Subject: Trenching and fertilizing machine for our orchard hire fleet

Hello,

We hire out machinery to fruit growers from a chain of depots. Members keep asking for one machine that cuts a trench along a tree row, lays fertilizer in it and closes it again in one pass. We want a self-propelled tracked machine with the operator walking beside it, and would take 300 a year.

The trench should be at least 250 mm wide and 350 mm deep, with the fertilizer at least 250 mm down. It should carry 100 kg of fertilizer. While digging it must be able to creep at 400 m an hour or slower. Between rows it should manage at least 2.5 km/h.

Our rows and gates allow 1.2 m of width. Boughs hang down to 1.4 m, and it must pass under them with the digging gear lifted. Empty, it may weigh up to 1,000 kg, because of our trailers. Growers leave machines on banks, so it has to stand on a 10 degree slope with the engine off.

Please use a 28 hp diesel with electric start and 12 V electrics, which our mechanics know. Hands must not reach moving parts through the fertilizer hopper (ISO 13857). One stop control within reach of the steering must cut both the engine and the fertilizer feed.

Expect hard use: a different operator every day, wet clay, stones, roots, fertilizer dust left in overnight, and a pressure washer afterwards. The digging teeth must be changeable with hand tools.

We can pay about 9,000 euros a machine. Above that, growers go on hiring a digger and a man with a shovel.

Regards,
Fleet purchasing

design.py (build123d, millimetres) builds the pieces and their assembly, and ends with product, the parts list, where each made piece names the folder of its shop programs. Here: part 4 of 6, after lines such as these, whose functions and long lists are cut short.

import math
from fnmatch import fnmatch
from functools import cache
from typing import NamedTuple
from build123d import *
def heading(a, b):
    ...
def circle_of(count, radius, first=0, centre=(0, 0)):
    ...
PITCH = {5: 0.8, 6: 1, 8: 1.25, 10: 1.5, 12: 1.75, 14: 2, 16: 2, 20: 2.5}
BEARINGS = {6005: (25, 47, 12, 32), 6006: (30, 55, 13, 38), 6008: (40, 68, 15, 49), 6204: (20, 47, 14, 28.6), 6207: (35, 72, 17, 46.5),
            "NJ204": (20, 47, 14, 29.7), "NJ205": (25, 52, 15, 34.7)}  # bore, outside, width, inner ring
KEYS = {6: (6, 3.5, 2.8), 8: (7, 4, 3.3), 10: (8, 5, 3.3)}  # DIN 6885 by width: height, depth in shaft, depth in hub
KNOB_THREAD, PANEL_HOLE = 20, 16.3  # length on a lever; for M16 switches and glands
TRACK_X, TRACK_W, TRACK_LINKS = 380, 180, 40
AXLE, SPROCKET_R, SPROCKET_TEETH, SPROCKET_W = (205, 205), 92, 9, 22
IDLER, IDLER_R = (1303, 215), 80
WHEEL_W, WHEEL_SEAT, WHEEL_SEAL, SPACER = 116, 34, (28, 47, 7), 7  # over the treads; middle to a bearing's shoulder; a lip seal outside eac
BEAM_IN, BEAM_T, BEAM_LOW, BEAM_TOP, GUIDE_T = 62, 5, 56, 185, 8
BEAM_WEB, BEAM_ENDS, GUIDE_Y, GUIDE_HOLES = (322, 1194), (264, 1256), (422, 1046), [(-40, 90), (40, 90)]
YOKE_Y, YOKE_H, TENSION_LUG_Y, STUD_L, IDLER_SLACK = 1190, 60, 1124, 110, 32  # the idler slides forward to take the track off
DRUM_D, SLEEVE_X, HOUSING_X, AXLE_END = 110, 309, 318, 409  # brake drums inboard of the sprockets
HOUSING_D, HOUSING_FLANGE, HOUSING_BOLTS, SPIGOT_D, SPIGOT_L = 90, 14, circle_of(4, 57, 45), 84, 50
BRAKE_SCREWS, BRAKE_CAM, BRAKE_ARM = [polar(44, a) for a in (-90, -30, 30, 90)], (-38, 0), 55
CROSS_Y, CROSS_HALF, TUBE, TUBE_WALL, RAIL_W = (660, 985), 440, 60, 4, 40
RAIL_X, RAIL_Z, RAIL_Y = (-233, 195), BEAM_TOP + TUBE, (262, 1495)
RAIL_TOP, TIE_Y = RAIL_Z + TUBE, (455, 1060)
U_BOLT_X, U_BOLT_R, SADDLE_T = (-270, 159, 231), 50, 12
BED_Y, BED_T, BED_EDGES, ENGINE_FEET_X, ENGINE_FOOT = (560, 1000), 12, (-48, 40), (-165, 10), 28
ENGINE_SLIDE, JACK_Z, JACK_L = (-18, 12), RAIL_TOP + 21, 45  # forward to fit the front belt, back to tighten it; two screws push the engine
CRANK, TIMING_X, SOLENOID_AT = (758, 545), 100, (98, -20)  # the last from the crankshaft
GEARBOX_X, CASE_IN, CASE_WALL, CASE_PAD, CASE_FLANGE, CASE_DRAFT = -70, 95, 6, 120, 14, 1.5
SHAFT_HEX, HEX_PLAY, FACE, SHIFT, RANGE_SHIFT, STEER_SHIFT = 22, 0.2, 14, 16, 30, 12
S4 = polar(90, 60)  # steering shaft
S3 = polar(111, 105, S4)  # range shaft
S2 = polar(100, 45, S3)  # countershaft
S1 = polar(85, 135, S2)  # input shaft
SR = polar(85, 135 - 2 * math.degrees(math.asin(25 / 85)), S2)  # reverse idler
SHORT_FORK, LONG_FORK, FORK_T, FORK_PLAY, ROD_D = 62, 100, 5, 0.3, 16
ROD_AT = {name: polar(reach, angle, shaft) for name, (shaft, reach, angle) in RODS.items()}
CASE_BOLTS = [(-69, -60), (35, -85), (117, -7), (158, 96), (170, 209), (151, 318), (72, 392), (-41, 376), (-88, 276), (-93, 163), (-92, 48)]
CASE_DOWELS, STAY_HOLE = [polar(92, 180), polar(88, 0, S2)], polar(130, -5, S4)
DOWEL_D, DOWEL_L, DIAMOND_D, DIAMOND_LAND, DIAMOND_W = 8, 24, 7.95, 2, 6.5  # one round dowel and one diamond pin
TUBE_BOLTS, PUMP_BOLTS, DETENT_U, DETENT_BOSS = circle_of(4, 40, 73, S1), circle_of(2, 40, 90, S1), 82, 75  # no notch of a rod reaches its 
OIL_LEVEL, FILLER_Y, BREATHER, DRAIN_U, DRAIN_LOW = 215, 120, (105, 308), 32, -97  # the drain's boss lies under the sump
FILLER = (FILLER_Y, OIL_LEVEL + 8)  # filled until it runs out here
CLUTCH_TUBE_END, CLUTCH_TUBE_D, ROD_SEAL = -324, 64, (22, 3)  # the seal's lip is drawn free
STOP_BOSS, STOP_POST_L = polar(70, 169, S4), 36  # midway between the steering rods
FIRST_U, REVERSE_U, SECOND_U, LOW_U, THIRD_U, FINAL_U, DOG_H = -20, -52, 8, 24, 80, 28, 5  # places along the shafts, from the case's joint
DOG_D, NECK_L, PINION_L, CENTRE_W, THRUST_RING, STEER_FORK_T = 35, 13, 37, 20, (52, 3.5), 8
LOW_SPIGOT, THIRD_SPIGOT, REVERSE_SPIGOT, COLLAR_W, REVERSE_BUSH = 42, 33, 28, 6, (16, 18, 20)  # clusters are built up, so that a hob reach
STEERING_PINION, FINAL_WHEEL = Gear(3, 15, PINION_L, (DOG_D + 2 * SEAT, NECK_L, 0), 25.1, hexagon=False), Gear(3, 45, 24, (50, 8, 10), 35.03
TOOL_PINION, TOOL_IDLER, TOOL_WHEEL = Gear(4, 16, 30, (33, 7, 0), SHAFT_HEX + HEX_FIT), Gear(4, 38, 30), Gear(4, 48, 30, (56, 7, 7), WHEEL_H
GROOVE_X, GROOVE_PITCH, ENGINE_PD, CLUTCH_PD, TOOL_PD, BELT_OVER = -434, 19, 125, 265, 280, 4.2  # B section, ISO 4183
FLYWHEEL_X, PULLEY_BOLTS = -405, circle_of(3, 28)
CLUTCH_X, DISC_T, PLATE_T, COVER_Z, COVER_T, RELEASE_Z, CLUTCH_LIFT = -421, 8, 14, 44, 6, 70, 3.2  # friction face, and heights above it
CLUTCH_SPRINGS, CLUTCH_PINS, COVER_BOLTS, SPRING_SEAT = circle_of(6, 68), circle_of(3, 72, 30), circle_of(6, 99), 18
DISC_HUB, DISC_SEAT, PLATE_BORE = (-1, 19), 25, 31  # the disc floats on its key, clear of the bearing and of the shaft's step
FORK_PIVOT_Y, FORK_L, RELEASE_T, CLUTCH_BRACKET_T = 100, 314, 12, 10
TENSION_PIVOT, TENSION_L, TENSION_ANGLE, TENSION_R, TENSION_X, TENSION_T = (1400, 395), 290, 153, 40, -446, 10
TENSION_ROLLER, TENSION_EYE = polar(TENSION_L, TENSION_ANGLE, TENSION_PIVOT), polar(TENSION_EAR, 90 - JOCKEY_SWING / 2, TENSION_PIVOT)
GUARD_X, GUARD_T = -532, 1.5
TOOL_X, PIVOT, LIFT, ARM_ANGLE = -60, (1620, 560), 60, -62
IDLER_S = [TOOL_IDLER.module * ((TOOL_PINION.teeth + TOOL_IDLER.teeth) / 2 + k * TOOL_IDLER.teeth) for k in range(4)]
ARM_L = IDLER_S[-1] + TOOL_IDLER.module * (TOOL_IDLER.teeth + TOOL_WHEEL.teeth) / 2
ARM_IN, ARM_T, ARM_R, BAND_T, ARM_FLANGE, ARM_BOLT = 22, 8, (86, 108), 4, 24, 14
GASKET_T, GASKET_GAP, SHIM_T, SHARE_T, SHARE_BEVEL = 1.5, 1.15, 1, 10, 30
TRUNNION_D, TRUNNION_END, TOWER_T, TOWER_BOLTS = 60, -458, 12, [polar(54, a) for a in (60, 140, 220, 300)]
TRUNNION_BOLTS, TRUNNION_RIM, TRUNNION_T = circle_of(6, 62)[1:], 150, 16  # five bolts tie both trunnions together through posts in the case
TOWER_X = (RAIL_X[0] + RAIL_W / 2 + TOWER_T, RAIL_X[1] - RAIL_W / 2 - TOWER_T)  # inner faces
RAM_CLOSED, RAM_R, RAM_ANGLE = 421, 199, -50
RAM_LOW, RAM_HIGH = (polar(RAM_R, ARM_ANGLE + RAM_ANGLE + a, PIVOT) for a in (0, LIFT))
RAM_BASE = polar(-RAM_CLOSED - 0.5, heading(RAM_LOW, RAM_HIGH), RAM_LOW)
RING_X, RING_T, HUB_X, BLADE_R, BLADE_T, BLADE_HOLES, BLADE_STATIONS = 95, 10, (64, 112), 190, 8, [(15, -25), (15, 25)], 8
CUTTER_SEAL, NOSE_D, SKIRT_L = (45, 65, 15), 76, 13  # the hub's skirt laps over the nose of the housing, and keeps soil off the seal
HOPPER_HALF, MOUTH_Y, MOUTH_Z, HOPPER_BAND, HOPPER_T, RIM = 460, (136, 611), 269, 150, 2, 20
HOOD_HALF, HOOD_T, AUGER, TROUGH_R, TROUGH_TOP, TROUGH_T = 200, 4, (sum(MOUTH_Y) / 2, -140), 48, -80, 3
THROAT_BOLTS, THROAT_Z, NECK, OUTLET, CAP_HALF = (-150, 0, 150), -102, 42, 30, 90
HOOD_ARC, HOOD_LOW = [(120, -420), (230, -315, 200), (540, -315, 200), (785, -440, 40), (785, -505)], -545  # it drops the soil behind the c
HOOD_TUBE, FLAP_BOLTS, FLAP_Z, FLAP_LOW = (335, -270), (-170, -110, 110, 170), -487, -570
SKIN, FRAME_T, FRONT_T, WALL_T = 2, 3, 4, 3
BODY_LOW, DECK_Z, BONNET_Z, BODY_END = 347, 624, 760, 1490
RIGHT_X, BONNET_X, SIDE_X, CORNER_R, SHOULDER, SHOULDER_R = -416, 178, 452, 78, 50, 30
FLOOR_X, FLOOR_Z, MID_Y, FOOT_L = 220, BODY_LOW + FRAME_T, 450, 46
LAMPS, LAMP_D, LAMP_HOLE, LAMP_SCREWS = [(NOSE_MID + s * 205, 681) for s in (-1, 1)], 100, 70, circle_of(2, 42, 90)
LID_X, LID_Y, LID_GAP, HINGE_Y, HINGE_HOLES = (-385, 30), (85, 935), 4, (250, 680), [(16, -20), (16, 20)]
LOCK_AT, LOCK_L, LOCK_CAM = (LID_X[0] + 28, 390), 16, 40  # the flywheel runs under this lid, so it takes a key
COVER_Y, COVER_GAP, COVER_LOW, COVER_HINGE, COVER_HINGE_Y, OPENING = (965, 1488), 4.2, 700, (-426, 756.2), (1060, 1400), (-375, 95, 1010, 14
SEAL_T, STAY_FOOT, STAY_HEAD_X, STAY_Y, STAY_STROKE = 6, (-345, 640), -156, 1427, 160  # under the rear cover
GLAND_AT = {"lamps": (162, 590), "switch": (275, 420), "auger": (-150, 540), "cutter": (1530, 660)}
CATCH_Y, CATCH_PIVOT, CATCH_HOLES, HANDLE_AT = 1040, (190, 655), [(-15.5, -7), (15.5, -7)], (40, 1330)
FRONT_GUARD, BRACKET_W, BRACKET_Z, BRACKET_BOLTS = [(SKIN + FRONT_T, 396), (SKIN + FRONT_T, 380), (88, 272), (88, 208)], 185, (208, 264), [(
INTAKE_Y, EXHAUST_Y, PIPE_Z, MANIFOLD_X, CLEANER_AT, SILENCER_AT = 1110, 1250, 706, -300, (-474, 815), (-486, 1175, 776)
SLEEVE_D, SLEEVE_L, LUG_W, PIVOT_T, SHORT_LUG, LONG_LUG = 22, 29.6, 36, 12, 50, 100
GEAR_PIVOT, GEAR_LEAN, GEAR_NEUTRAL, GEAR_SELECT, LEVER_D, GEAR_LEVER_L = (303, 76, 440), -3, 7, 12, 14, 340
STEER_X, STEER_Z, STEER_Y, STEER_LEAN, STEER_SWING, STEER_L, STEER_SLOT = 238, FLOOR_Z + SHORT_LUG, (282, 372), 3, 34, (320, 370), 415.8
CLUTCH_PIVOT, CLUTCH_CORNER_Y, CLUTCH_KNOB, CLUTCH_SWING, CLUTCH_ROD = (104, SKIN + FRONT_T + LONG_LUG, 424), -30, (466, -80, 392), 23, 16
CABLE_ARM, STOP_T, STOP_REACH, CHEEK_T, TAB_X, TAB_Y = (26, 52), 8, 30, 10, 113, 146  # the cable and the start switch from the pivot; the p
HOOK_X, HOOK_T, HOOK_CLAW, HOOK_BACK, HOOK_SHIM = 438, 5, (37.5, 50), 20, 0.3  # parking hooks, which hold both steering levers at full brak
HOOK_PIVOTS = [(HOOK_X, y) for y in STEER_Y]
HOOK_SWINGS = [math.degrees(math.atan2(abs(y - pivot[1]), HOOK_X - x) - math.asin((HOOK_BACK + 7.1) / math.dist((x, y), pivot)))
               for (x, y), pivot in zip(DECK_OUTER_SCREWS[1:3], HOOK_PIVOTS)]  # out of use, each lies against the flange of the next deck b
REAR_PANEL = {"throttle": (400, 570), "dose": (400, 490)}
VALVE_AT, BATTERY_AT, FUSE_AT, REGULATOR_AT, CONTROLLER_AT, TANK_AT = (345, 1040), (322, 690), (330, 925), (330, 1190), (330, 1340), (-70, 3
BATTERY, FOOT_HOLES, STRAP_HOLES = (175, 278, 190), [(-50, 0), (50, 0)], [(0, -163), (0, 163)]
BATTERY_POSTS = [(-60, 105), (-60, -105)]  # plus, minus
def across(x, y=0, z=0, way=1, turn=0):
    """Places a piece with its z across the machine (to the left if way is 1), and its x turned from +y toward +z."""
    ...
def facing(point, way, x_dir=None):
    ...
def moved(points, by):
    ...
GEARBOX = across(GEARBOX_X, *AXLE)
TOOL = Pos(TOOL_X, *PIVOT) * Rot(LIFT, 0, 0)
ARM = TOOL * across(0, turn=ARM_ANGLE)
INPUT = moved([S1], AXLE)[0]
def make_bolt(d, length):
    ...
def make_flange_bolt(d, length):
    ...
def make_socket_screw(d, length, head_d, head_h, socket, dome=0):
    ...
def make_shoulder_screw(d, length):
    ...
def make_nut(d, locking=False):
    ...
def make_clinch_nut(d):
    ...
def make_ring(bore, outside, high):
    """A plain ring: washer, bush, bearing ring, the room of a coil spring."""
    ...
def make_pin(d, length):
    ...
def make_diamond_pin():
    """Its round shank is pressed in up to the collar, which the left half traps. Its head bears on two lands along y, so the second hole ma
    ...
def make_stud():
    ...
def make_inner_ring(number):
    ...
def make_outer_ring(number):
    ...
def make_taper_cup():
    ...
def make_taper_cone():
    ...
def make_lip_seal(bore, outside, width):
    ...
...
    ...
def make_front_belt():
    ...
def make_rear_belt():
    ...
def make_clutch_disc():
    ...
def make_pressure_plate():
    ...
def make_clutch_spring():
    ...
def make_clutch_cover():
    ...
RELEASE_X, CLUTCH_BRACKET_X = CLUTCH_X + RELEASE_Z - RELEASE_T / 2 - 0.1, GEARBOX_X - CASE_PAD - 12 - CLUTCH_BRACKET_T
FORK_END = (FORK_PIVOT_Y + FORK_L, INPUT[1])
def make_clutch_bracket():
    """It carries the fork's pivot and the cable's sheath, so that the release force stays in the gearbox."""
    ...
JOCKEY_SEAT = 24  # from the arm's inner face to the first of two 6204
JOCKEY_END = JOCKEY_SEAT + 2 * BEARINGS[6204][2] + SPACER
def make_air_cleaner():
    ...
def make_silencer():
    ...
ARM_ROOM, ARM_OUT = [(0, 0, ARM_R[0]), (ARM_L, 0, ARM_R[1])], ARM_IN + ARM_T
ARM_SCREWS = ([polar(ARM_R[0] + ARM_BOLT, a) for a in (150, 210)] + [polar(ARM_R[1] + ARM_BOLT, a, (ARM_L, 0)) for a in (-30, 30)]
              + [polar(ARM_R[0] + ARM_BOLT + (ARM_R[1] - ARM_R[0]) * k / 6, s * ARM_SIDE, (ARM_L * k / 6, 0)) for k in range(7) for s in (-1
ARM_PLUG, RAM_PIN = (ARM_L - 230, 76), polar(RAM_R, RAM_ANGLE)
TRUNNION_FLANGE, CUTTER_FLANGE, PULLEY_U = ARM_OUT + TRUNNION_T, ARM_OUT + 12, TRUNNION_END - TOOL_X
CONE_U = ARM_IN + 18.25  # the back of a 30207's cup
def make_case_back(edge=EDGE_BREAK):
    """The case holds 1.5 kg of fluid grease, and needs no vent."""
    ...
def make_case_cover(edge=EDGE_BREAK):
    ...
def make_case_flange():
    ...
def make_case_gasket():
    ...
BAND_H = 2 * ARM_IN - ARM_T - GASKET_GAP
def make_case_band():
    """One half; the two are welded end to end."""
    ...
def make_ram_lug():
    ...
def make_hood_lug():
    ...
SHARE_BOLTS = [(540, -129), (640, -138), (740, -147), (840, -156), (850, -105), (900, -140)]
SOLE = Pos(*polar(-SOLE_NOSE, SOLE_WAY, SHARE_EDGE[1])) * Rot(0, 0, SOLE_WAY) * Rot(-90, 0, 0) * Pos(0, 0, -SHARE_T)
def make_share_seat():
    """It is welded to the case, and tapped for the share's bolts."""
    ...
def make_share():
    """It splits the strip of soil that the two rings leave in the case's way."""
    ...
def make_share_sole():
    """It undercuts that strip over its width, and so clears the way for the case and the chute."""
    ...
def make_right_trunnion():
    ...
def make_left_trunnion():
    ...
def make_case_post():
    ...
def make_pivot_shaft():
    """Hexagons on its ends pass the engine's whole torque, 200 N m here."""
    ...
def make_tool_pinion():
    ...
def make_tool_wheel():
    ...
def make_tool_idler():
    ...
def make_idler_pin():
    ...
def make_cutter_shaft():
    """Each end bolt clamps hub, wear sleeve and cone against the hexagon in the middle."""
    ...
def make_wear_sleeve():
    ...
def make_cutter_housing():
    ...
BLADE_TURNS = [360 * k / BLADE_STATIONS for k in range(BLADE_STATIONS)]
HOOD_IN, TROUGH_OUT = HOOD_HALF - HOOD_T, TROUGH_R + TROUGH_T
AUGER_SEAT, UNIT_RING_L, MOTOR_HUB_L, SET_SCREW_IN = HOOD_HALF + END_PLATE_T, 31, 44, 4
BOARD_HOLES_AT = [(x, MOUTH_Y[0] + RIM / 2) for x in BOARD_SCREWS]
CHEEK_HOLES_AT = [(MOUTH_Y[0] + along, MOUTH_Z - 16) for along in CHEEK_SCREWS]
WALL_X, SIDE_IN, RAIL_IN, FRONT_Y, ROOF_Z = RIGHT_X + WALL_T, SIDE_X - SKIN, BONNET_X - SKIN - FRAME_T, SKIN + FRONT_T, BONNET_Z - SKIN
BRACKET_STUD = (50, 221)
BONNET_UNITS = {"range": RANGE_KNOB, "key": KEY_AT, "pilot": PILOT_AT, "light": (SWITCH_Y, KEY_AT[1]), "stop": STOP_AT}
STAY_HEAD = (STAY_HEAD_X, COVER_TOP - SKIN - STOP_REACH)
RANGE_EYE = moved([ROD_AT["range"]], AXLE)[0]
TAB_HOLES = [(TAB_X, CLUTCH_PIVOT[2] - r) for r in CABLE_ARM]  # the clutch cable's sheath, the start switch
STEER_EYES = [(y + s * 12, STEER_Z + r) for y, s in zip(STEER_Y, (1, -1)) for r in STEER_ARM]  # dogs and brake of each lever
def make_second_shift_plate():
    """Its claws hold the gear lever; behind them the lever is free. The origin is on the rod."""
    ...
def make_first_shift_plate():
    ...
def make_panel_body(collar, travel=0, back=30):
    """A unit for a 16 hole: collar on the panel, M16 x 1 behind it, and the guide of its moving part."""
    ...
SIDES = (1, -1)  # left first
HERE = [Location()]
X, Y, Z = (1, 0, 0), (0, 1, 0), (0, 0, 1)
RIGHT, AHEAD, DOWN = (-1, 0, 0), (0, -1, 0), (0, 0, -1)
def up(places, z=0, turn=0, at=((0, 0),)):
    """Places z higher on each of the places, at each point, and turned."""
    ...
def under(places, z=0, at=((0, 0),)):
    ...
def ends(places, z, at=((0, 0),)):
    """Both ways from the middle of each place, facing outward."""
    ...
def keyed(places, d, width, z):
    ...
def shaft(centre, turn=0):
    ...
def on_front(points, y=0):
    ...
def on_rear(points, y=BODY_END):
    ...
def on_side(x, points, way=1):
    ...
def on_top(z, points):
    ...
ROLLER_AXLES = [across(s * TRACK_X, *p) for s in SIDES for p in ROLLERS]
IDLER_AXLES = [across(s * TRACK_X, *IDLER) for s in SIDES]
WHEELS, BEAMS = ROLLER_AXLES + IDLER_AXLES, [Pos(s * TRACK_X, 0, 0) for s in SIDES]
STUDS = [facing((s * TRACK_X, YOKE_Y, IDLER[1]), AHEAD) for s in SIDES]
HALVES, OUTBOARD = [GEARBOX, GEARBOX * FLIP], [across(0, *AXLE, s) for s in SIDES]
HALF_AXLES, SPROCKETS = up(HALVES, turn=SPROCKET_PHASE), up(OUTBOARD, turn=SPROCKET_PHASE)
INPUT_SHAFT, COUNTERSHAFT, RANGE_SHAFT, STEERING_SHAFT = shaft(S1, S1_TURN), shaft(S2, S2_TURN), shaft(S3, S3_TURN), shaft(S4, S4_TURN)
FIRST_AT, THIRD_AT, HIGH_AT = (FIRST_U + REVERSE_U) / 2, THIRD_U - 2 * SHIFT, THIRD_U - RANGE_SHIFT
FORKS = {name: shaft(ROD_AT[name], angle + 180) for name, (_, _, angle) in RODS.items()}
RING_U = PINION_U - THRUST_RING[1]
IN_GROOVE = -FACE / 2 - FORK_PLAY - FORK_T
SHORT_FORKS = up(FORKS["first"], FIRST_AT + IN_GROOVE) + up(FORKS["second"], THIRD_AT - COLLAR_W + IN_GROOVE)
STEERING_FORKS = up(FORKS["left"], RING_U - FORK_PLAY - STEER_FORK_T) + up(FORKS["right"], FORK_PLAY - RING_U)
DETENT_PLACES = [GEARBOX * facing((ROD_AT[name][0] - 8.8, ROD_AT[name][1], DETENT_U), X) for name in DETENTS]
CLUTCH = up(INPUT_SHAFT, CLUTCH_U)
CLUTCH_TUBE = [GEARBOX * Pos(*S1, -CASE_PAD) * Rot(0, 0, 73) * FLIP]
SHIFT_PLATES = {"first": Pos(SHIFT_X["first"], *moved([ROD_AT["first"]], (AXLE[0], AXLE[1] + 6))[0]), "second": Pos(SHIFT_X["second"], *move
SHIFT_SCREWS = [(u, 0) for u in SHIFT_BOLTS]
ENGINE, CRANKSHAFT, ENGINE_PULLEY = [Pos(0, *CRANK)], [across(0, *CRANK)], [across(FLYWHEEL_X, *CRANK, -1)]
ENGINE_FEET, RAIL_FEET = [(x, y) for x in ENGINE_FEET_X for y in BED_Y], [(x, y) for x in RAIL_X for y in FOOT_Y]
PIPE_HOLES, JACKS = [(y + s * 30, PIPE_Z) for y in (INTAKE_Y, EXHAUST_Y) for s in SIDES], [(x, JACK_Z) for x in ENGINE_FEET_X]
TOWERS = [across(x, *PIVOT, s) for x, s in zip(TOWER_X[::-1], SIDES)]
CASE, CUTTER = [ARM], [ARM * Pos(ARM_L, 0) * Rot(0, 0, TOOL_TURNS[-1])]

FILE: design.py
IDLER_PINS, CUTTER_HOUSINGS, CUTTER_ENDS = up(CASE, at=[(s, 0) for s in IDLER_S]), ends(up(CASE, at=[(ARM_L, 0)]), 0), ends(CUTTER, 0)
BLADE_SEATS = [CUTTER[0] * Rot(0, 0, a) * Pos(BLADE_R, 0) for a in BLADE_TURNS]
OUTER_BLADE = RING_X + BLADE_T
RAM = [Pos(TOOL_X, *RAM_BASE) * Rot(heading(RAM_BASE, RAM_HIGH), 0, 0) * Rot(0, 0, 90)]
RAM_OUT, RAM_PINS = math.dist(RAM_BASE, RAM_HIGH) - RAM_CLOSED, on_side(TOOL_X, [RAM_BASE, RAM_HIGH])
HOOD, AUGER_AXIS, HOPPER = [TOOL], [TOOL * across(0, *AUGER)], [TOOL * Pos(0, AUGER[0], 0)]
AUGER_ENDS = [AUGER_AXIS[0], AUGER_AXIS[0] * Rot(0, 180, 0)]
COLLARS = up(AUGER_AXIS, AUGER_SEAT + 2.3) + under(AUGER_AXIS, -AUGER_SEAT - 0.5)
SET_SCREWS = [collar * facing((-16, 0, length - SET_SCREW_IN), RIGHT) for collar, length in zip(COLLARS, (UNIT_RING_L, MOTOR_HUB_L))]
FLAP_SCREWS = [TOOL * facing((x, HOOD_ARC[-1][0], FLAP_Z), Y) for x in FLAP_BOLTS]
BOARD_SCREWS_AT = up(HOOD, MOUTH_Z + SKIN, at=BOARD_HOLES_AT) + [TOOL * across(s * (HOPPER_HALF + SKIN), *p, s) for s in SIDES for p in CHEEK_HOLES_AT]
GUIDES = [(s * TRACK_X + t * BEAM_IN, y, t) for s in SIDES for t in SIDES for y in GUIDE_Y]
GIMBAL = Pos(*GEAR_PIVOT) * Rot(0, GEAR_LEAN, 0)

PIVOTS = [across(RIGHT_X - PIVOT_T, *TENSION_PIVOT, -1, -90), facing((GEAR_PIVOT[0], FRONT_Y + PIVOT_T, GEAR_PIVOT[2]), Y, Z), GIMBAL * facing((-SLEEVE_D / 2, 0, 0), X, Y),
          *(facing((STEER_X, y + s * 15, STEER_Z), (0, -s, 0), Z) for y, s in zip(STEER_Y, SIDES)), facing((RELEASE_X, FORK_PIVOT_Y, INPUT[1] - 15), Z, RIGHT), facing((CLUTCH_PIVOT[0] - 15, *CLUTCH_PIVOT[1:]), X, Y)]
STEERING_LEVERS = [Pos(STEER_X, y, STEER_Z) * Rot(0, STEER_LEAN, 0) for y in STEER_Y]
HOOK_SEATS = on_top(DECK_Z + SKIN, HOOK_PIVOTS)
HOOKS = under(up(HOOK_SEATS[:1], turn=180 + HOOK_SWINGS[0]), HOOK_SHIM + HOOK_T) + up(HOOK_SEATS[1:], HOOK_SHIM, 180 - HOOK_SWINGS[1])
STOP_POSTS = up(shaft(STOP_BOSS, heading(STOP_BOSS, ROD_AT["left"])), CASE_PAD) + under(shaft(STOP_BOSS, heading(STOP_BOSS, ROD_AT["right"])), -CASE_PAD)
TENSION_ARM = [across(TENSION_X, *TENSION_PIVOT, -1, TENSION_ANGLE)]
JOCKEY = up(TENSION_ARM, at=[(TENSION_L, 0)])
JOCKEY_BEARINGS = under(JOCKEY, JOCKEY_SEAT + BEARINGS[6204][2]) + up(JOCKEY, JOCKEY_END - BEARINGS[6204][2])
STAY_PINS = on_front([STAY_FOOT, STAY_HEAD], STAY_Y)
STAY = up(STAY_PINS[:1], 5, heading(STAY_FOOT, STAY_HEAD))
TABS = [facing((RIGHT_X - STOP_REACH, BODY_END - FRAME_T, TENSION_EYE[1]), Y, RIGHT), STAY_PINS[1] * Rot(0, 0, -90)]
CHEEK_X = CLUTCH_PIVOT[0] + 15
ADJUSTERS = [facing((TAB_X, TAB_Y + STOP_T, TAB_HOLES[0][1]), Y), across(CLUTCH_BRACKET_X + CLUTCH_BRACKET_T, *FORK_END), *on_side(FLOOR_X - STOP_T, STEER_EYES, -1),
             *up(STOP_POSTS, STOP_POST_L + STOP_T, at=[(math.dist(STOP_BOSS, ROD_AT["left"]), 0)]), across(CHEEK_X + CHEEK_T, *RANGE_EYE), TABS[0]]
UNITS = {name: [across(BONNET_X, *at)] for name, at in BONNET_UNITS.items()} | {name: on_rear([at]) for name, at in REAR_PANEL.items()} | {"start": on_front(TAB_HOLES[1:], TAB_Y), "lock": up(on_top(BONNET_Z, [LOCK_AT]), turn=180)}
PULLS, PULL_TOP, START_PRESSED = UNITS["range"] + UNITS["throttle"], 70, 2.8
GLANDS = on_front([GLAND_AT["lamps"]], MID_Y) + on_rear([GLAND_AT["switch"], GLAND_AT["auger"]]) + on_side(WALL_X, [GLAND_AT["cutter"]])
TERMINALS = on_top(FLOOR_Z + BATTERY[2], moved(BATTERY_POSTS, BATTERY_AT))
THROAT_SCREWS = [HOPPER[0] * facing((x, s * (TROUGH_OUT + HOPPER_T), THROAT_Z), (0, s, 0)) for s in SIDES for x in THROAT_BOLTS]
HINGES = on_top(BONNET_Z + 4, [(LID_X[1] + LID_GAP / 2, y) for y in HINGE_Y])
BULLETS = [(Vector(COVER_HINGE[0], y, COVER_HINGE[1]), Vector(0, s, 0)) for y, s in zip(COVER_HINGE_Y, SIDES)]
CATCH = [Pos(CATCH_PIVOT[0], CATCH_Y, CATCH_PIVOT[1])]
LAMP_PLACES = [facing((x, 0, z), AHEAD, (s, 0, 0)) for (x, z), s in zip(LAMPS, SIDES)]
GUARD_PLACE, BRACKET_Y = [Pos(GUARD_X + GUARD_T, 0, 0)], FRONT_GUARD[-1][0]
BRACKET_SCREWS = on_front(moved([*BRACKET_BOLTS[::2], BRACKET_STUD], (GEARBOX_X, 0)), BRACKET_Y - 6)


# ======== What the pieces are
COPIES, PIECES = {}, {}
GREEN, BLACK, GREY, ZINC, STEEL = "#2a9c3f paint", "#1b1b1d paint", "#6b7078 paint", "zinc steel", "steel"
S235, C45, ALLOY, IRON, DUCTILE = "mild steel S235", "steel C45", "alloy steel 42CrMo4", "cast iron", "ductile iron"
S355, GEAR_STEEL, WEAR = "structural steel S355", "case-hardening steel 16MnCr5", "wear steel 450 HB"


def made(material, finish=STEEL):
    return {"material": material, "finish": finish}


def bought(name, grams, finish=ZINC, material="steel", threads=(), **more):
    return {"bought": name, "grams": grams, "finish": finish, "material": material, **({"threads": list(threads)} if threads else {}), **more}


def thread(d, start, end, male=True, pitch=None):
    return {"male": male, "d": d, "pitch": pitch or PITCH[d], "from": list(start), "to": list(end)}


def set_thread(length):
    return [thread(6, (-14.8, 0, length - SET_SCREW_IN), (-10, 0, length - SET_SCREW_IN), False)]


def put(name, shape, places, what):
    """The copies of one piece; it also goes on the parts list."""
    PIECES[name] = what if "bought" in what else {"folder": name.lower().replace(" ", "_").replace("-", "_"), **what}
    COPIES.update({f"{name}-{k}": place for k, place in enumerate(places, 1)})
    return [place * shape for place in places]


def bolts(name, d, length, places, finish=ZINC):
    """Those that have no lock nut go in with thread locker, as do the shoulder screws, set screws, detents and knobs."""
    return put(name, make_bolt(d, length), places, {"bought": f"ISO4017 M{d}x{length}", "finish": finish})


def nuts(name, d, places, locking=True):
    return put(name, make_nut(d, locking), places, {"bought": f"ISO{10511 if locking else 4032} M{d}", "finish": ZINC})


def clinch_nuts(name, d, places):
    return put(name, make_clinch_nut(d), places, {"bought": f"CLINCH M{d}", "finish": ZINC})


def flange_bolts(name, d, length, places):
    head, bare = {6: (4.8, 2), 8: (9.2, 2.5), 10: (15.3, 3), 12: (23.6, 3.5)}[d]
    kind = f"serrated hex flange bolt M{d} x {length}, class 8.8, zinc plated, DIN 6921"
    return put(name, make_flange_bolt(d, length), places, bought(kind, round(head + 0.00617 * d * d * length, 1), threads=[thread(d, (0, 0, -bare), (0, 0, -length))]))


def button_screws(name, length, places):
    return put(name, make_socket_screw(5, length, 9.5, 2.75, 3, 2), places, {"bought": f"ISO7380 M5x{length}", "finish": ZINC})


def shoulder_screws(name, d, length, places):
    size, tip, head = {8: (6, 11, 7), 10: (8, 13, 14), 12: (10, 16, 22), 16: (12, 18, 47)}[d]
    kind = f"shoulder screw {d} x {length}, M{size}, ISO 7379, 12.9"
    return put(name, make_shoulder_screw(d, length), places, bought(kind, round(head + 0.00617 * d * d * length), "blackened steel", threads=[thread(size, (0, 0, -3), (0, 0, -tip))]))


def knob(kind, d, grams):
    return bought(f"{kind}, threaded M{d}", grams, "black plastic", "PP", [thread(d, (0, 0, -KNOB_THREAD), (0, 0, 1), False)])


def keys(name, width, length, places):
    high = KEYS[width][0]
    return put(name, make_key(width, length), places, bought(f"parallel key DIN6885 A {width} x {high} x {length}, steel C45", round(0.0073 * width * high * length), STEEL))


def rings(name, number, places, inner):
    bore, outside, width, _ = BEARINGS[number]
    grams = round({6005: 80, 6006: 116, 6008: 190, 6204: 106, 6207: 288, "NJ204": 112, "NJ205": 136}[number] * (0.3 if inner else 0.7))
    kind = f"cylindrical roller bearing {number} ECP" if isinstance(number, str) else f"ball bearing {number}-2RS"
    return put(name, (make_inner_ring if inner else make_outer_ring)(number), places, bought(f"{kind}, {bore} x {outside} x {width}", grams, STEEL))


def plugs(name, places, vent=0):
    kind = ("breather" if vent else "screw") + " plug M16x1.5 with captive NBR seal, steel, hexagon socket 8"
    return put(name, make_plug(vent), places, bought(kind, 22 + 2 * vent, threads=[thread(16, (0, 0, 0), (0, 0, -12), pitch=1.5)]))


def panel_unit(name, kind, grams, travel, places):
    return put(name, make_panel_body(4, travel), places, bought(kind, grams, "chrome", threads=[thread(16, (0, 0, 0), (0, 0, -14), pitch=1)]))


DIESEL, CYLINDER = "single-cylinder water-cooled diesel engine ZS1125, 28 hp at 2200 rpm, electric start", "hydraulic cylinder 50/30 x 200, fork ends for 25 mm pins, 180 bar"
BRAKE, PUMP, DETENT = "drum brake plate 110 x 25 with shoes, cam and arm", "gear pump 6 mL/rev, 200 bar, tang drive", "ball plunger M10 x 23, socket, steel, with thread lock patch, 20 to 40 N"
TAPER, FLANGE_UNIT, GEARMOTOR = "tapered roller bearing 30207 J2", "square flange bearing UCF204 with set screws", "worm gear motor 12 V 120 W, 60 rpm, 12 N m, hollow shaft 20"
BUTT, BULLET, RUBBER_CATCH = "butt hinge 60 x 60, stainless", "weld-on teardrop hinge 60", "rubber T-handle draw catch 110, screw-on"
HEADLAMP, VALVE, PULL = "round headlamp 100, 12 V 35 W, IP65", "manual spool valve 4/3, 40 L/min, spring centred with A and B to tank, relief 140 bar", "locking push-pull control head with pear knob, 30 travel"
KEY_SWITCH, LIGHT_SWITCH = "key switch off-run-start 12 V 20 A, 16 mm", "latching push switch 12 V 10 A, 16 mm"
STOP, DOSE = "emergency stop button, two break contacts, 12 V 16 A, 16 mm", "potentiometer 10 k with switch and knob, 16 mm, IP65"
START_SWITCH, LID_STAY = "plunger switch, closed when released, 12 V 16 A, 16 mm, IP65", "telescopic lid stay with latch, 160 stroke, 10 mm eyes"
RATCHET_LEVER = "ratchet cable lever with release button and switch, 55 travel, 1000 N"
RAM_VALVE = "pilot-operated check valve with lowering restrictor, banjo mounted G3/8, 350 bar"
DIAMOND_PIN = f"diamond locating pin with collar, shank {DOWEL_D} p6, head {DIAMOND_D}, {DOWEL_L} long, hardened steel"
CAM_LOCK, TAKE_UP = "cam lock 16 x 16, 2 keys, keyed alike", "sprung cable adjuster M8, 40 of thread, 500 to 800 N over 20"
CIRCLIP_25 = bought("shaft circlip DIN 471 25 x 1.2, groove 23.9 x 1.3", 1.9, "blackened steel", "spring steel", flexible=True)
MANIFOLD_THREADS = [thread(8, (MANIFOLD_X, y - CRANK[0], z - CRANK[1]), (MANIFOLD_X + 16, y - CRANK[0], z - CRANK[1]), False) for y, z in PIPE_HOLES]
RACK_THREAD = thread(16, (TIMING_X, *SOLENOID_AT), (TIMING_X - 14, *SOLENOID_AT), False, 1.5)
FLYWHEEL_THREADS = [thread(10, (*p, FLYWHEEL_X), (*p, FLYWHEEL_X + 22), False) for p in PULLEY_BOLTS]


def every(*names):
    """The copies of these pieces. A name may be one copy's, and may hold * or [..]."""
    return [copy for name in names for copy in COPIES if fnmatch(copy, name) or fnmatch(copy, name + "-*")]


def nth(k, *names):
    return every(*(f"{name}-{k}" for name in names))


def pair(k, *names):
    return nth(2 * k - 1, *names) + nth(2 * k, *names)


def point(place, *at):
    return [round(v, 3) for v in (place * Pos(*at or (0, 0, 0))).position]


def way(place, local=Z):
    return [round(v, 6) + 0 for v in (place * Pos(local)).position - place.position]


def hinge(name, on, place, span=None, **more):
    """A joint about the z of a place; the body that it moves has its name."""
    return {"name": name, "type": "hinge", "on": on, "moves": name, "at": point(place), "axis": way(place), **({"range": list(span)} if span else {}), **more}


def slide(name, on, place, span, **more):
    return hinge(name, on, place, span, **more) | {"type": "slide"}


def mesh(follows, drive, gear, other, between):
    return {"follows": follows, "drive": drive, "ratio": -other.teeth / gear.teeth, "between": between}


def joined(kind, first, *others):
    return [[first, other, kind] for other in every(*others)]


def come(direction, travel, *names):
    """One step for each name: its copies come in from that direction."""
    return [{"put": [name] if name[0] == "@" else every(name), "from": list(direction), "travel": travel} for name in names]


def fit(travel, *names):
    """Steps in which each copy comes in along its own axis."""
    steps_ = {}
    for name in names:
        for copy in every(name):
            steps_.setdefault((name, *way(COPIES[copy])), []).append(copy)
    return [{"put": copies, "from": list(key[1:]), "travel": travel} for key, copies in steps_.items()]


def singly(travel, *names):
    return fit(travel, *every(*names))


def along(moves, *names):
    """Steps with several straight moves, listed from the piece's place outward."""
    return [{"put": [name] if name[0] == "@" else every(name), "path": [list(move) for move in moves]} for name in names]


def cable(d, finish, *stops):
    """A stop is a point on the frame, or a body's name and a point."""
    on, at = zip(*(stop if isinstance(stop[0], str) else ("frame", stop) for stop in stops))
    legs = [(Vector(b) - Vector(a)).normalized() for a, b in zip(at, at[1:])]
    ways = [(a + b).normalized() for a, b in zip(legs[:1] + legs, legs + legs[-1:])]
    return {"d": d, "finish": finish, "through": [[body, list(p), [round(v, 3) for v in w]] for body, p, w in zip(on, at, ways)]}


def group(name, first, *steps_):
    return {"group": name, "steps": [{"put": every(first)}, *steps_]}


if __name__ == "__main__":
    assembly = Compound(children=[
        *put("Track beam", make_track_beam(), BEAMS, made(S355, BLACK)),  # Track beam
        *put("Cross member", make_cross_member(), on_side(-CROSS_HALF, [(y, BEAM_TOP + TUBE / 2) for y in CROSS_Y]), made(S235, BLACK)),  # Cross member
        *put("Frame rail", make_frame_rail(), [facing((x, RAIL_Y[0], RAIL_Z + TUBE / 2), Y, X) for x in RAIL_X], made(S355, BLACK)),  # Frame rail
        *put("Rail sleeve", make_rail_sleeve(), on_top(RAIL_Z, RAIL_FEET), made(S235, BLACK)),  # Rail sleeve
        *put("Front brace", make_front_brace(), [facing((x, CROSS_Y[0] + TUBE / 2, RAIL_Z - TUBE / 2), Y, X) for x in RAIL_X], made(S355, BLACK)),  # Front brace
        *put("Rear brace", make_rear_brace(), [facing((x, CROSS_Y[1] + TUBE / 2, RAIL_Z - TUBE / 2), Y, X) for x in RAIL_X], made(S355, BLACK)),  # Rear brace
        *put("Frame tie", make_frame_tie(), on_side(RAIL_X[0] + RAIL_W / 2, [(y, RAIL_Z + TUBE / 2) for y in TIE_Y]), made(S235, BLACK)),  # Frame tie
        *put("Left saddle", make_left_saddle(), [Pos(RAIL_X[1], RAIL_Y[0], 0)], made(S355, BLACK)),  # Left saddle
        *put("Right saddle", make_right_saddle(), [Pos(RAIL_X[0], RAIL_Y[0], 0)], made(S355, BLACK)),  # Right saddle
        *put("Gearbox stay", make_gearbox_stay(), [Pos(GEARBOX_X + STAY_EAR, 0, 0)], made(S235, BLACK)),  # Gearbox stay
        *put("Engine bed", make_engine_bed(), on_top(RAIL_TOP, [(0, y) for y in BED_Y]), made(S235, BLACK)),  # Engine bed
        *put("Jack lug", make_jack_lug(), on_front(JACKS, BED_Y[0] + BED_EDGES[0]), made(S235, BLACK)),  # Jack lug
        *put("Tower", make_tower(), [Pos(x, *PIVOT) for x in (TOWER_X[1], TOWER_X[0] - TOWER_T)], made(S235, BLACK)),  # Tower
        *put("Ram foot", make_ram_foot(), [Pos(TOOL_X, 0, 0)], made(S235, BLACK)),  # Ram foot
        *put("Tension lug", make_tension_lug(), up(BEAMS, IDLER[1], at=[(0, TENSION_LUG_Y)]), made(S235, BLACK)),  # Tension lug
        *put("Idler plate", make_idler_plate(), up(BEAMS, at=[(BEAM_IN + BEAM_T, 0), (-BEAM_IN - 2 * BEAM_T, 0)]), made(S355, BLACK)),  # Idler plate
        *put("Track guide", make_track_guide(), [Pos(x - GUIDE_T * (t > 0), y, 0) for x, y, t in GUIDES], made(S235, BLACK)),  # Track guide
        *flange_bolts("Guide bolt", 8, 16, [p for x, y, t in GUIDES for p in on_side(x + t * BEAM_T, moved(GUIDE_HOLES, (y, 0)), t)]),  # Guide bolt
        *put("Idler yoke", make_idler_yoke(), up(BEAMS, IDLER[1]), made(S355, BLACK)),  # Idler yoke
        *put("Tension stud", make_stud(), under(STUDS), {"bought": f"ROD M20x{STUD_L}"}),  # Tension stud
        *nuts("Tension nut", 20, under(STUDS, YOKE_Y - TENSION_LUG_Y - 12) + up(STUDS, YOKE_Y - TENSION_LUG_Y), locking=False),  # Tension nut
        *put("Roller", make_roller(), ROLLER_AXLES, made(IRON, BLACK)),  # Roller
        *put("Idler", make_idler(), IDLER_AXLES, made(IRON, BLACK)),  # Idler
        *put("Wheel axle", make_wheel_axle(), WHEELS, made(C45)),  # Wheel axle
        *rings("Wheel bearing inner", 6204, ends(WHEELS, WHEEL_SEAT), True),  # Wheel bearing inner
        *rings("Wheel bearing outer", 6204, ends(WHEELS, WHEEL_SEAT), False),  # Wheel bearing outer
        *put("Wheel spacer", make_wheel_spacer(), ends(WHEELS, WHEEL_SEAT + BEARINGS[6204][2]), made(C45)),  # Wheel spacer
        *put("Wheel seal", make_lip_seal(*WHEEL_SEAL), under(ends(WHEELS, WHEEL_W / 2 - 1)), bought("rotary shaft seal 28 x 47 x 7, type AS, nbr", 14, "black rubber", "rubber NBR")),  # Wheel seal
        *put("Bearing spacer", make_bearing_spacer(), ends(IDLER_PINS, ARM_IN - SPACER) + up(CLUTCH, -17 - SPACER) + up(JOCKEY_BEARINGS[1:], -SPACER), made(S235)),  # Bearing spacer
        *flange_bolts("Axle bolt", 12, 25, ends(ROLLER_AXLES, BEAM_IN + BEAM_T) + ends(IDLER_AXLES, BEAM_IN + 2 * BEAM_T)),  # Axle bolt
        *put("Track", make_track(), BEAMS, bought(f"rubber track {TRACK_W} x 72 x {TRACK_LINKS}", 27000, "black rubber", "rubber")),  # Track
        *put("Left case", make_left_case(), HALVES[:1], made(IRON, BLACK)),  # Left case
        *put("Right case", make_right_case(), HALVES[:1], made(IRON, BLACK)),  # Right case
        *put("Case dowel", make_pin(DOWEL_D, DOWEL_L), up(HALVES[:1], -DOWEL_L / 2, at=CASE_DOWELS[:1]), {"bought": f"ISO2338 {DOWEL_D}x{DOWEL_L}"}),  # Case dowel
        *put("Diamond pin", make_diamond_pin(), up(HALVES[:1], turn=heading(*CASE_DOWELS), at=CASE_DOWELS[1:]), bought(DIAMOND_PIN, 8, STEEL)),  # Diamond pin
        *bolts("Case bolt", 8, 25, up(HALVES[:1], CASE_FLANGE, at=CASE_BOLTS)),  # Case bolt
        *bolts("Gearbox bolt", 10, 35, up(HALVES[:1], STAY_EAR + 8, at=[STAY_HOLE])),  # Gearbox bolt
        *plugs("Oil plug", up(HALVES[:1], CASE_PAD, at=[FILLER]) + up(CASE, ARM_OUT, at=[ARM_PLUG])),  # Oil plug
        *plugs("Breather plug", up(HALVES[:1], CASE_PAD, at=[BREATHER]), 8),  # Breather plug
        *put("Drain plug", make_taper_plug(), [GEARBOX * facing((0, DRAIN_LOW, DRAIN_U), AHEAD)], bought("taper screw plug DIN906 M16x1.5, steel, hexagon socket 8", 12.3, "blackened steel", threads=[thread(16, (0, 0, 0), (0, 0, -10), pitch=1.5)])),  # Drain plug
        *put("Left axle housing", make_left_axle_housing(), up(HALVES[:1], CASE_PAD), made(IRON, BLACK)),  # Left axle housing
        *put("Right axle housing", make_right_axle_housing(), up(HALVES[1:], CASE_PAD), made(IRON, BLACK)),  # Right axle housing
        *bolts("Housing bolt", 10, 30, up(HALVES, CASE_PAD + HOUSING_FLANGE, at=HOUSING_BOLTS), "blackened steel"),  # Housing bolt
        *put("Left half axle", make_left_half_axle(), HALF_AXLES[:1], made(ALLOY)),  # Left half axle
        *put("Right half axle", make_right_half_axle(), HALF_AXLES[1:], made(ALLOY)),  # Right half axle
        *rings("Inboard bearing inner", 6207, under(HALVES, CASE_PAD - SPIGOT_L + 17), True),  # Inboard bearing inner
        *rings("Inboard bearing outer", 6207, under(HALVES, CASE_PAD - SPIGOT_L + 17), False),  # Inboard bearing outer
        *rings("Outboard bearing inner", 6207, up(OUTBOARD, SLEEVE_X - 17), True),  # Outboard bearing inner
        *rings("Outboard bearing outer", 6207, up(OUTBOARD, SLEEVE_X - 17), False),  # Outboard bearing outer
        *put("Seal sleeve", make_seal_sleeve(), up(OUTBOARD, SLEEVE_X), made(C45)),  # Seal sleeve
        *put("Axle seal", make_lip_seal(45, 72, 8), under(OUTBOARD, HOUSING_X), bought("rotary shaft seal 45 x 72 x 8, type AS, nbr", 38, "black rubber", "rubber NBR")),  # Axle seal
        *put("Brake plate", make_brake_plate(), up(OUTBOARD, HOUSING_X), bought(BRAKE, 620, BLACK)),  # Brake plate
        *put("Left brake arm", make_brake_arm(1), up(OUTBOARD[:1], HOUSING_X, at=[BRAKE_CAM]), bought(BRAKE, 60)),  # Left brake arm
        *put("Right brake arm", make_brake_arm(-1), up(OUTBOARD[1:], HOUSING_X, at=[BRAKE_CAM]), bought(BRAKE, 60)),  # Right brake arm
        *bolts("Brake screw", 6, 16, up(OUTBOARD, HOUSING_X + 8, at=BRAKE_SCREWS)),  # Brake screw
        *put("Sprocket", make_sprocket(), up(SPROCKETS, TRACK_X), made(DUCTILE, BLACK)),  # Sprocket
        *keys("Sprocket key", 10, 50, keyed(SPROCKETS, 35, 10, AXLE_END - 28)),  # Sprocket key
        *put("Final wheel", make_final_wheel(), up(HALF_AXLES, FINAL_U + FINAL_WHEEL.hub[1] + FINAL_WHEEL.face / 2), made(GEAR_STEEL)),  # Final wheel
        *keys("Final key", 10, 36, keyed(HALF_AXLES, 35, 10, FINAL_U + 21)),  # Final key
        *put("Large end washer", make_large_end_washer(), under(HALVES, FINAL_U) + up(OUTBOARD, AXLE_END + 1) + up(CUTTER_ENDS, HUB_X[1]), made(S235, ZINC)),  # Large end washer
        *flange_bolts("End bolt", 12, 25, under(HALVES, FINAL_U - 5) + up(OUTBOARD, AXLE_END + 6) + up(CUTTER_ENDS, HUB_X[1] + 5)),  # End bolt
        *put("U-bolt", make_u_bolt(), [Pos(x, *AXLE) for x in U_BOLT_X], made(C45, BLACK)),  # U-bolt
        *nuts("Saddle nut", 10, [facing((x, RAIL_Y[0], AXLE[1] + s * U_BOLT_R), Y) for x in U_BOLT_X for s in SIDES]),  # Saddle nut
        *rings("Right bearing inner", 6204, up(HALVES[:1], -JOURNAL, at=[S2, S3, S4]), True),  # Right bearing inner
        *rings("Right bearing outer", 6204, up(HALVES[:1], -JOURNAL, at=[S2, S3, S4]), False),  # Right bearing outer
        *rings("Left bearing inner", 6204, under(HALVES[:1], JOURNAL, at=[S2, S3, S4, S1]), True),  # Left bearing inner
        *rings("Left bearing outer", 6204, under(HALVES[:1], JOURNAL, at=[S2, S3, S4, S1]), False),  # Left bearing outer
        *put("Steering shaft", make_steering_shaft(), STEERING_SHAFT, made(ALLOY)),  # Steering shaft
        *put("Centre wheel", make_centre_wheel(), STEERING_SHAFT, made(GEAR_STEEL)),  # Centre wheel
        *put("Steering pinion", make_steering_pinion(), ends(STEERING_SHAFT, PINION_U + PINION_L / 2), made(GEAR_STEEL)),  # Steering pinion
        *put("Thrust ring", make_ring(DOG_D, *THRUST_RING), ends(STEERING_SHAFT, RING_U), bought("hardened shaft washer WS 81107, 35 x 52 x 3.5", 32, STEEL, "bearing steel 100Cr6")),  # Thrust ring
        *put("Steering spring", make_steering_spring(), ends(STEERING_SHAFT, PINION_U + PINION_L), made("spring steel")),  # Steering spring
        *put("Spring washer", make_ring(21, 37, 3), ends(STEERING_SHAFT, CASE_IN - 3), {"bought": "ISO7089 M20"}),  # Spring washer
        *put("Range shaft", make_range_shaft(), RANGE_SHAFT, made(C45)),  # Range shaft
        *put("Range spacer", make_range_spacer(), up(RANGE_SHAFT, -CASE_IN), made(S235)),  # Range spacer
        *put("Centre pinion", make_centre_pinion(), RANGE_SHAFT, made(GEAR_STEEL)),  # Centre pinion
        *put("Range circlip", make_circlip(23.9, 1.2, 3, 4.4), up(RANGE_SHAFT, CLIP_U), CIRCLIP_25),  # Range circlip
        *put("Range slider", make_range_slider(), up(RANGE_SHAFT, HIGH_AT, -HEX_TURN["high"]), made(GEAR_STEEL)),  # Range slider
        *put("Low wheel", make_low_wheel(), up(RANGE_SHAFT, LOW_U), made(GEAR_STEEL)),  # Low wheel
        *put("Countershaft", make_countershaft(), COUNTERSHAFT, made(C45)),  # Countershaft
        *put("Long counter spacer", make_long_counter_spacer(), up(COUNTERSHAFT, -CASE_IN), made(S235)),  # Long counter spacer
        *put("First wheel", make_first_wheel(), up(COUNTERSHAFT, FIRST_U), made(GEAR_STEEL)),  # First wheel
        *put("Second wheel", make_second_wheel(), up(COUNTERSHAFT, SECOND_U), made(GEAR_STEEL)),  # Second wheel
        *put("Low pinion", make_low_pinion(), up(COUNTERSHAFT, LOW_U), made(GEAR_STEEL)),  # Low pinion
        *put("Short counter spacer", make_short_counter_spacer(), up(COUNTERSHAFT, LOW_U + FACE / 2), made(S235)),  # Short counter spacer
        *put("Third wheel", make_third_wheel(), up(COUNTERSHAFT, THIRD_U), made(GEAR_STEEL)),  # Third wheel
        *put("Reverse idler", make_reverse_idler(), shaft(SR, SR_TURN), made(GEAR_STEEL)),  # Reverse idler
        *put("Reverse wheel", make_reverse_wheel(), up(shaft(SR, REVERSE_TURN), REVERSE_U), made(GEAR_STEEL)),  # Reverse wheel
        *put("Reverse bush", make_ring(*REVERSE_BUSH), under(shaft(SR), REVERSE_SPAN[0] + REVERSE_BUSH[2]) + up(shaft(SR), REVERSE_SPAN[1] - REVERSE_BUSH[2]), bought("wrapped bronze bush 16 x 18 x 20 with oil pockets, CuSn8", 9, "bronze", "phosphor bronze")),  # Reverse bush
        *shoulder_screws("Reverse pin", 16, 60, up(shaft(SR), REVERSE_SPAN[0] - 0.2)),  # Reverse pin
        *put("Input shaft", make_input_shaft(), INPUT_SHAFT, made(ALLOY)),  # Input shaft
        *put("First pinion", make_first_pinion(), up(INPUT_SHAFT, FIRST_AT, -HEX_TURN["first"]), made(GEAR_STEEL)),  # First pinion
        *put("Second slider", make_second_slider(), up(INPUT_SHAFT, SECOND_U), made(GEAR_STEEL)),  # Second slider
        *put("Third pinion", make_third_pinion(), up(INPUT_SHAFT, THIRD_AT, -HEX_TURN["third"]), made(GEAR_STEEL)),  # Third pinion
        *put("First rod", make_first_rod(), shaft(ROD_AT["first"]), made(S355)),  # First rod
        *put("Second rod", make_second_rod(), shaft(ROD_AT["second"]), made(S355)),  # Second rod
        *put("Range rod", make_range_rod(), shaft(ROD_AT["range"]), made(S355)),  # Range rod
        *put("Steering rod", make_steering_rod(), shaft(ROD_AT["left"]) + under(shaft(ROD_AT["right"])), made(S355)),  # Steering rod
        *put("Short fork", make_short_fork(), SHORT_FORKS, made(WEAR)),  # Short fork
        *put("Long fork", make_long_fork(), up(FORKS["range"], HIGH_AT + IN_GROOVE), made(WEAR)),  # Long fork
        *put("Steering fork", make_steering_fork(), STEERING_FORKS, made(WEAR)),  # Steering fork
        *put("Rod seal", make_ring(ROD_D - 0.9, *ROD_SEAL), up(HALVES[:1], CASE_PAD - ROD_SEAL[1], at=ROD_AT.values()) + under(HALVES[:1], ROD_SEAL[1] - CASE_PAD, ROD_AT.values()), bought("sealing ring G 16 x 22 x 3, nbr", 1, "black rubber", "rubber NBR")),  # Rod seal
        *put("Stop post", make_stop_post(), STOP_POSTS, made(S235, ZINC)),  # Stop post
        *put("Steering stop", make_steering_stop(), up(STOP_POSTS, STOP_POST_L), made(S355, ZINC)),  # Steering stop

        *bolts("Stop bolt", 10, 60, up(STOP_POSTS, STOP_POST_L + STOP_T)),  # Stop bolt
        *put("Detent", make_plunger(), DETENT_PLACES, bought(DETENT, 9, "blackened steel", threads=[thread(10, (0, 0, 0), (0, 0, -23))])),  # Detent
        *put("Detent ball", make_plunger_ball(), DETENT_PLACES, bought(DETENT, 1, STEEL)),  # Detent ball
        *put("First shift plate", make_first_shift_plate(), [SHIFT_PLATES["first"]], made(S235, ZINC)),  # First shift plate
        *put("Second shift plate", make_second_shift_plate(), [SHIFT_PLATES["second"]], made(S235, ZINC)),  # Second shift plate
        *bolts("Shift bolt", 6, 20, under([SHIFT_PLATES["first"]], 0.025 - 6 - ROD_D / 2, SHIFT_SCREWS) + up([SHIFT_PLATES["second"]], 12 + ROD_D / 2 - 0.025, at=SHIFT_SCREWS)),  # Shift bolt
        *put("Pump", make_pump(), up(shaft(S1), CASE_PAD), bought(PUMP, 1600, "aluminium", "aluminium")),  # Pump
        *put("Pump shaft", make_pump_shaft(), up(INPUT_SHAFT, CASE_PAD), bought(PUMP, 50, STEEL)),  # Pump shaft
        *bolts("Pump bolt", 8, 25, up(HALVES[:1], CASE_PAD + 12, at=PUMP_BOLTS)),  # Pump bolt
        *put("Clutch tube", make_clutch_tube(), CLUTCH_TUBE, made(IRON, BLACK)),  # Clutch tube
        *put("Clutch bracket", make_clutch_bracket(), [Pos(CLUTCH_BRACKET_X, 0, 0)], made(S355, BLACK)),  # Clutch bracket
        *put("Tube bolt", make_socket_screw(8, 35, 13, 8, 6), up(CLUTCH_TUBE, 12 + CLUTCH_BRACKET_T, at=circle_of(4, 40)), {"bought": "ISO4762 M8x35", "finish": ZINC}),  # Tube bolt
        *rings("Input bearing inner", 6006, under(INPUT_SHAFT, INPUT_SHOULDER), True),  # Input bearing inner
        *rings("Input bearing outer", 6006, under(INPUT_SHAFT, INPUT_SHOULDER), False),  # Input bearing outer
        *put("Input circlip", make_bore_circlip(BORE_CLIP[0], 2, 5, 6.8), up(CLUTCH_TUBE, CLUTCH_TUBE_L - BORE_CLIP[2]), bought("bore circlip DIN 472 55 x 2, groove 58 x 2.15", 8.3, "blackened steel", "spring steel", flexible=True)),  # Input circlip
        *keys("Clutch key", 8, 20, keyed(INPUT_SHAFT, DISC_SEAT, 8, DISC_KEY_U)),  # Clutch key
        *put("Clutch disc", make_clutch_disc(), CLUTCH, bought("dry clutch disc 180 x 8, sliding hub 25 with keyway", 620, "#5a4a3c plastic")),  # Clutch disc
        *put("Clutch pulley", make_clutch_pulley(), CLUTCH, made(IRON, BLACK)),  # Clutch pulley
        *rings("Pulley bearing inner", 6204, up(CLUTCH, -17) + under(CLUTCH, -17 - SPACER), True),  # Pulley bearing inner
        *rings("Pulley bearing outer", 6204, up(CLUTCH, -17) + under(CLUTCH, -17 - SPACER), False),  # Pulley bearing outer
        *put("Pressure plate", make_pressure_plate(), CLUTCH, made(IRON)),  # Pressure plate
        *put("Clutch pin", make_pin(8, 40), up(CLUTCH, DISC_T + 1, at=CLUTCH_PINS), {"bought": "ISO2338 8x40"}),  # Clutch pin
        *put("Clutch spring", make_clutch_spring(), up(CLUTCH, SPRING_SEAT, at=CLUTCH_SPRINGS), made("spring steel")),  # Clutch spring
        *put("Clutch cover", make_clutch_cover(), up(CLUTCH, COVER_Z), made(S235, ZINC)),  # Clutch cover
        *bolts("Clutch bolt", 6, 16, up(CLUTCH, COVER_Z + COVER_T, at=COVER_BOLTS)),  # Clutch bolt
        *rings("Release bearing inner", 6008, up(CLUTCH, RELEASE_Z), True),  # Release bearing inner
        *rings("Release bearing outer", 6008, up(CLUTCH, RELEASE_Z), False),  # Release bearing outer
        *put("Release circlip", make_circlip(37.5, 1.75, 4.4, 6), up(CLUTCH, RELEASE_Z + 15), bought("shaft circlip DIN 471 40 x 1.75, groove 37.5 x 1.85", 6, "blackened steel", "spring steel", flexible=True)),  # Release circlip
        *put("Small end washer", make_small_end_washer(), under(CLUTCH, -31 - SPACER) + up(CASE, TOOL_PINION.face / 2) + under(CASE, PULLEY_U - 49) + up(JOCKEY, JOCKEY_END), made(S235, ZINC)),  # Small end washer
        *flange_bolts("Small end bolt", 8, 20, under(CLUTCH, -36 - SPACER) + up(CASE, TOOL_PINION.face / 2 + 5) + under(CASE, PULLEY_U - 54) + up(JOCKEY, JOCKEY_END + 5)),  # Small end bolt
        *put("Engine block", make_engine_block(), ENGINE, bought(DIESEL, 122000, "#33363a paint", IRON, [*MANIFOLD_THREADS, RACK_THREAD])),  # Engine block
        *put("Engine crankshaft", make_crankshaft(), CRANKSHAFT, bought(DIESEL, 48000, BLACK, IRON, FLYWHEEL_THREADS)),  # Engine crankshaft
        *put("Engine tank", make_engine_tank(), ENGINE, bought(DIESEL, 3500, "#33363a paint")),  # Engine tank
        *put("Engine cooler", make_engine_cooler(), ENGINE, bought(DIESEL, 6000, "aluminium", "aluminium")),  # Engine cooler
        *put("Engine starter", make_engine_starter(), ENGINE, bought(DIESEL, 5500, BLACK)),  # Engine starter
        *bolts("Engine bolt", 16, 55, on_top(RAIL_TOP + BED_T + 18, ENGINE_FEET)),  # Engine bolt
        *nuts("Engine nut", 16, under(HERE, RAIL_TOP, ENGINE_FEET)),  # Engine nut
        *bolts("Jack screw", 12, JACK_L, on_front(JACKS, BED_Y[0] - ENGINE_FOOT - JACK_L)),  # Jack screw
        *put("Stop solenoid", make_stop_solenoid(), on_side(TIMING_X, moved([SOLENOID_AT], CRANK)), bought("fuel stop solenoid 12 V 2 A, energised to run, M16 x 1.5", 420, threads=[thread(16, (0, 0, 0), (0, 0, -12), pitch=1.5)])),  # Stop solenoid
        *put("Engine pulley", make_engine_pulley(), ENGINE_PULLEY, made(IRON, BLACK)),  # Engine pulley
        *flange_bolts("Pulley bolt", 10, 35, up(ENGINE_PULLEY, 16, at=PULLEY_BOLTS)),  # Pulley bolt
        *put("Air cleaner", make_air_cleaner(), [Pos(MANIFOLD_X, INTAKE_Y, PIPE_Z)], bought("oil-bath air cleaner with rain cap and intake pipe for ZS1125", 1800, BLACK)),  # Air cleaner
        *put("Silencer", make_silencer(), [Pos(MANIFOLD_X, EXHAUST_Y, PIPE_Z)], bought("silencer with exhaust pipe for ZS1125", 2200, "#c4c6c8 paint")),  # Silencer
        *bolts("Pipe bolt", 8, 20, on_side(MANIFOLD_X - 8, PIPE_HOLES, -1)),  # Pipe bolt
        *put("Front belt", make_front_belt(), [across(GROOVE_X)], bought("banded cogged V-belt 2/BX 1675", 750, "black rubber", "rubber")),  # Front belt
        *put("Rear belt", make_rear_belt(), [across(GROOVE_X - 2 * GROOVE_PITCH)], bought("banded cogged V-belt 3/BX 2400", 1600, "black rubber", "rubber")),  # Rear belt
        *put("Pivot housing", make_pivot_housing(), TOWERS, made(IRON, BLACK)),  # Pivot housing
        *put("Pivot bush", make_ring(60, 65, 40), TOWERS, bought("wrapped composite bush 60 x 65 x 40", 147, "bronze")),  # Pivot bush
        *bolts("Tower bolt", 10, 25, [across(x + s * (TOWER_T + 12), *moved([p], PIVOT)[0], s) for x, s in zip(TOWER_X[::-1], SIDES) for p in TOWER_BOLTS]),  # Tower bolt
        *put("Case back", make_case_back(), up(CASE, -ARM_OUT), made(S355, BLACK)),  # Case back
        *put("Case band", make_case_band(), ends(up(CASE, BAND_H / 2 - ARM_IN), 0), made(S235, BLACK)),  # Case band
        *put("Case flange", make_case_flange(), up(CASE, BAND_H - ARM_IN), made(S235, BLACK)),  # Case flange
        *put("Ram lug", make_ram_lug(), CASE, made(S235, BLACK)),  # Ram lug
        *put("Hood lug", make_hood_lug(), CASE, made(S235, BLACK)),  # Hood lug
        *put("Share seat", make_share_seat(), CASE, made(S355, BLACK)),  # Share seat
        *flange_bolts("Share bolt", 10, 20, under(CASE, -1.5 * SHARE_T, SHARE_BOLTS)),  # Share bolt
        *put("Share", make_share(), up(CASE, -SHARE_T), made(WEAR, BLACK)),  # Share
        *put("Share sole", make_share_sole(), [ARM * SOLE], made(WEAR, BLACK)),  # Share sole
        *put("Case gasket", make_case_gasket(), up(CASE, ARM_IN - (GASKET_T + GASKET_GAP) / 2), made("rubber NBR", "black rubber")),  # Case gasket
        *put("Case cover", make_case_cover(), up(CASE, ARM_IN), made(S355, BLACK)),  # Case cover
        *flange_bolts("Cover bolt", 8, 20, up(CASE, ARM_OUT, at=ARM_SCREWS)),  # Cover bolt
        *put("Left trunnion", make_left_trunnion(), CASE, made(DUCTILE, BLACK)),  # Left trunnion
        *put("Right trunnion", make_right_trunnion(), under(CASE), made(DUCTILE, BLACK)),  # Right trunnion
        *put("Case post", make_case_post(), up(CASE, -ARM_IN, at=TRUNNION_BOLTS), made(S235)),  # Case post
        *bolts("Trunnion bolt", 12, 110, up(CASE, TRUNNION_FLANGE, at=TRUNNION_BOLTS)),  # Trunnion bolt
        *nuts("Trunnion nut", 12, under(CASE, -TRUNNION_FLANGE, TRUNNION_BOLTS)),  # Trunnion nut
        *put("Pivot shaft", make_pivot_shaft(), CASE, made(ALLOY)),  # Pivot shaft
        *rings("Pinion bearing inner", "NJ205", up(CASE, -ARM_IN - 15), True),  # Pinion bearing inner
        *rings("Pinion bearing outer", "NJ205", up(CASE, -ARM_IN - 15), False),  # Pinion bearing outer
        *rings("Pivot bearing inner", 6005, under(CASE, PULLEY_U + 12), True),  # Pivot bearing inner
        *rings("Pivot bearing outer", 6005, under(CASE, PULLEY_U + 12), False),  # Pivot bearing outer
        *put("Tool pinion", make_tool_pinion(), CASE, made(GEAR_STEEL)),  # Tool pinion
        *put("Tool pulley", make_tool_pulley(), under(CASE, PULLEY_U - 3), made(IRON, BLACK)),  # Tool pulley
        *put("Tool idler", make_tool_idler(), [pin * Rot(0, 0, turn) for pin, turn in zip(IDLER_PINS, TOOL_TURNS[1:])], made(GEAR_STEEL)),  # Tool idler
        *put("Idler pin", make_idler_pin(), IDLER_PINS, made(C45)),  # Idler pin
        *put("Idler shim", make_ring(20, 28, 2), up(IDLER_PINS, -1), bought("shim ring DIN 988 20 x 28 x 2", 4.7, STEEL)),  # Idler shim
        *rings("Idler bearing inner", "NJ204", ends(IDLER_PINS, 1), True),  # Idler bearing inner
        *rings("Idler bearing outer", "NJ204", ends(IDLER_PINS, 1), False),  # Idler bearing outer
        *flange_bolts("Idler bolt", 12, 25, ends(IDLER_PINS, ARM_OUT)),  # Idler bolt
        *put("Cutter shaft", make_cutter_shaft(), CUTTER, made(ALLOY)),  # Cutter shaft
        *put("Tool wheel", make_tool_wheel(), CUTTER, made(GEAR_STEEL)),  # Tool wheel
        *put("Cutter housing", make_cutter_housing(), CUTTER_HOUSINGS, made(DUCTILE, BLACK)),  # Cutter housing
        *put("Cutter shim", make_ring(56, 72, SHIM_T), up(CUTTER_HOUSINGS, CONE_U), bought("shim ring DIN 988 56 x 72 x 1", 12.6, STEEL)),  # Cutter shim
        *put("Cutter bearing cup", make_taper_cup(), under(CUTTER_HOUSINGS, CONE_U), bought(TAPER, 106, STEEL)),  # Cutter bearing cup
        *put("Cutter bearing cone", make_taper_cone(), under(CUTTER_HOUSINGS, CONE_U), bought(TAPER, 214, STEEL)),  # Cutter bearing cone
        *put("Wear sleeve", make_wear_sleeve(), up(CUTTER_ENDS, CONE_U - 1.25), made(GEAR_STEEL)),  # Wear sleeve
        *put("Cutter seal", make_lip_seal(*CUTTER_SEAL), under(CUTTER_HOUSINGS, HUB_X[0] - 3), bought("cassette seal 45 x 65 x 15 with dirt lips, nbr", 55, "black rubber", "rubber NBR")),  # Cutter seal
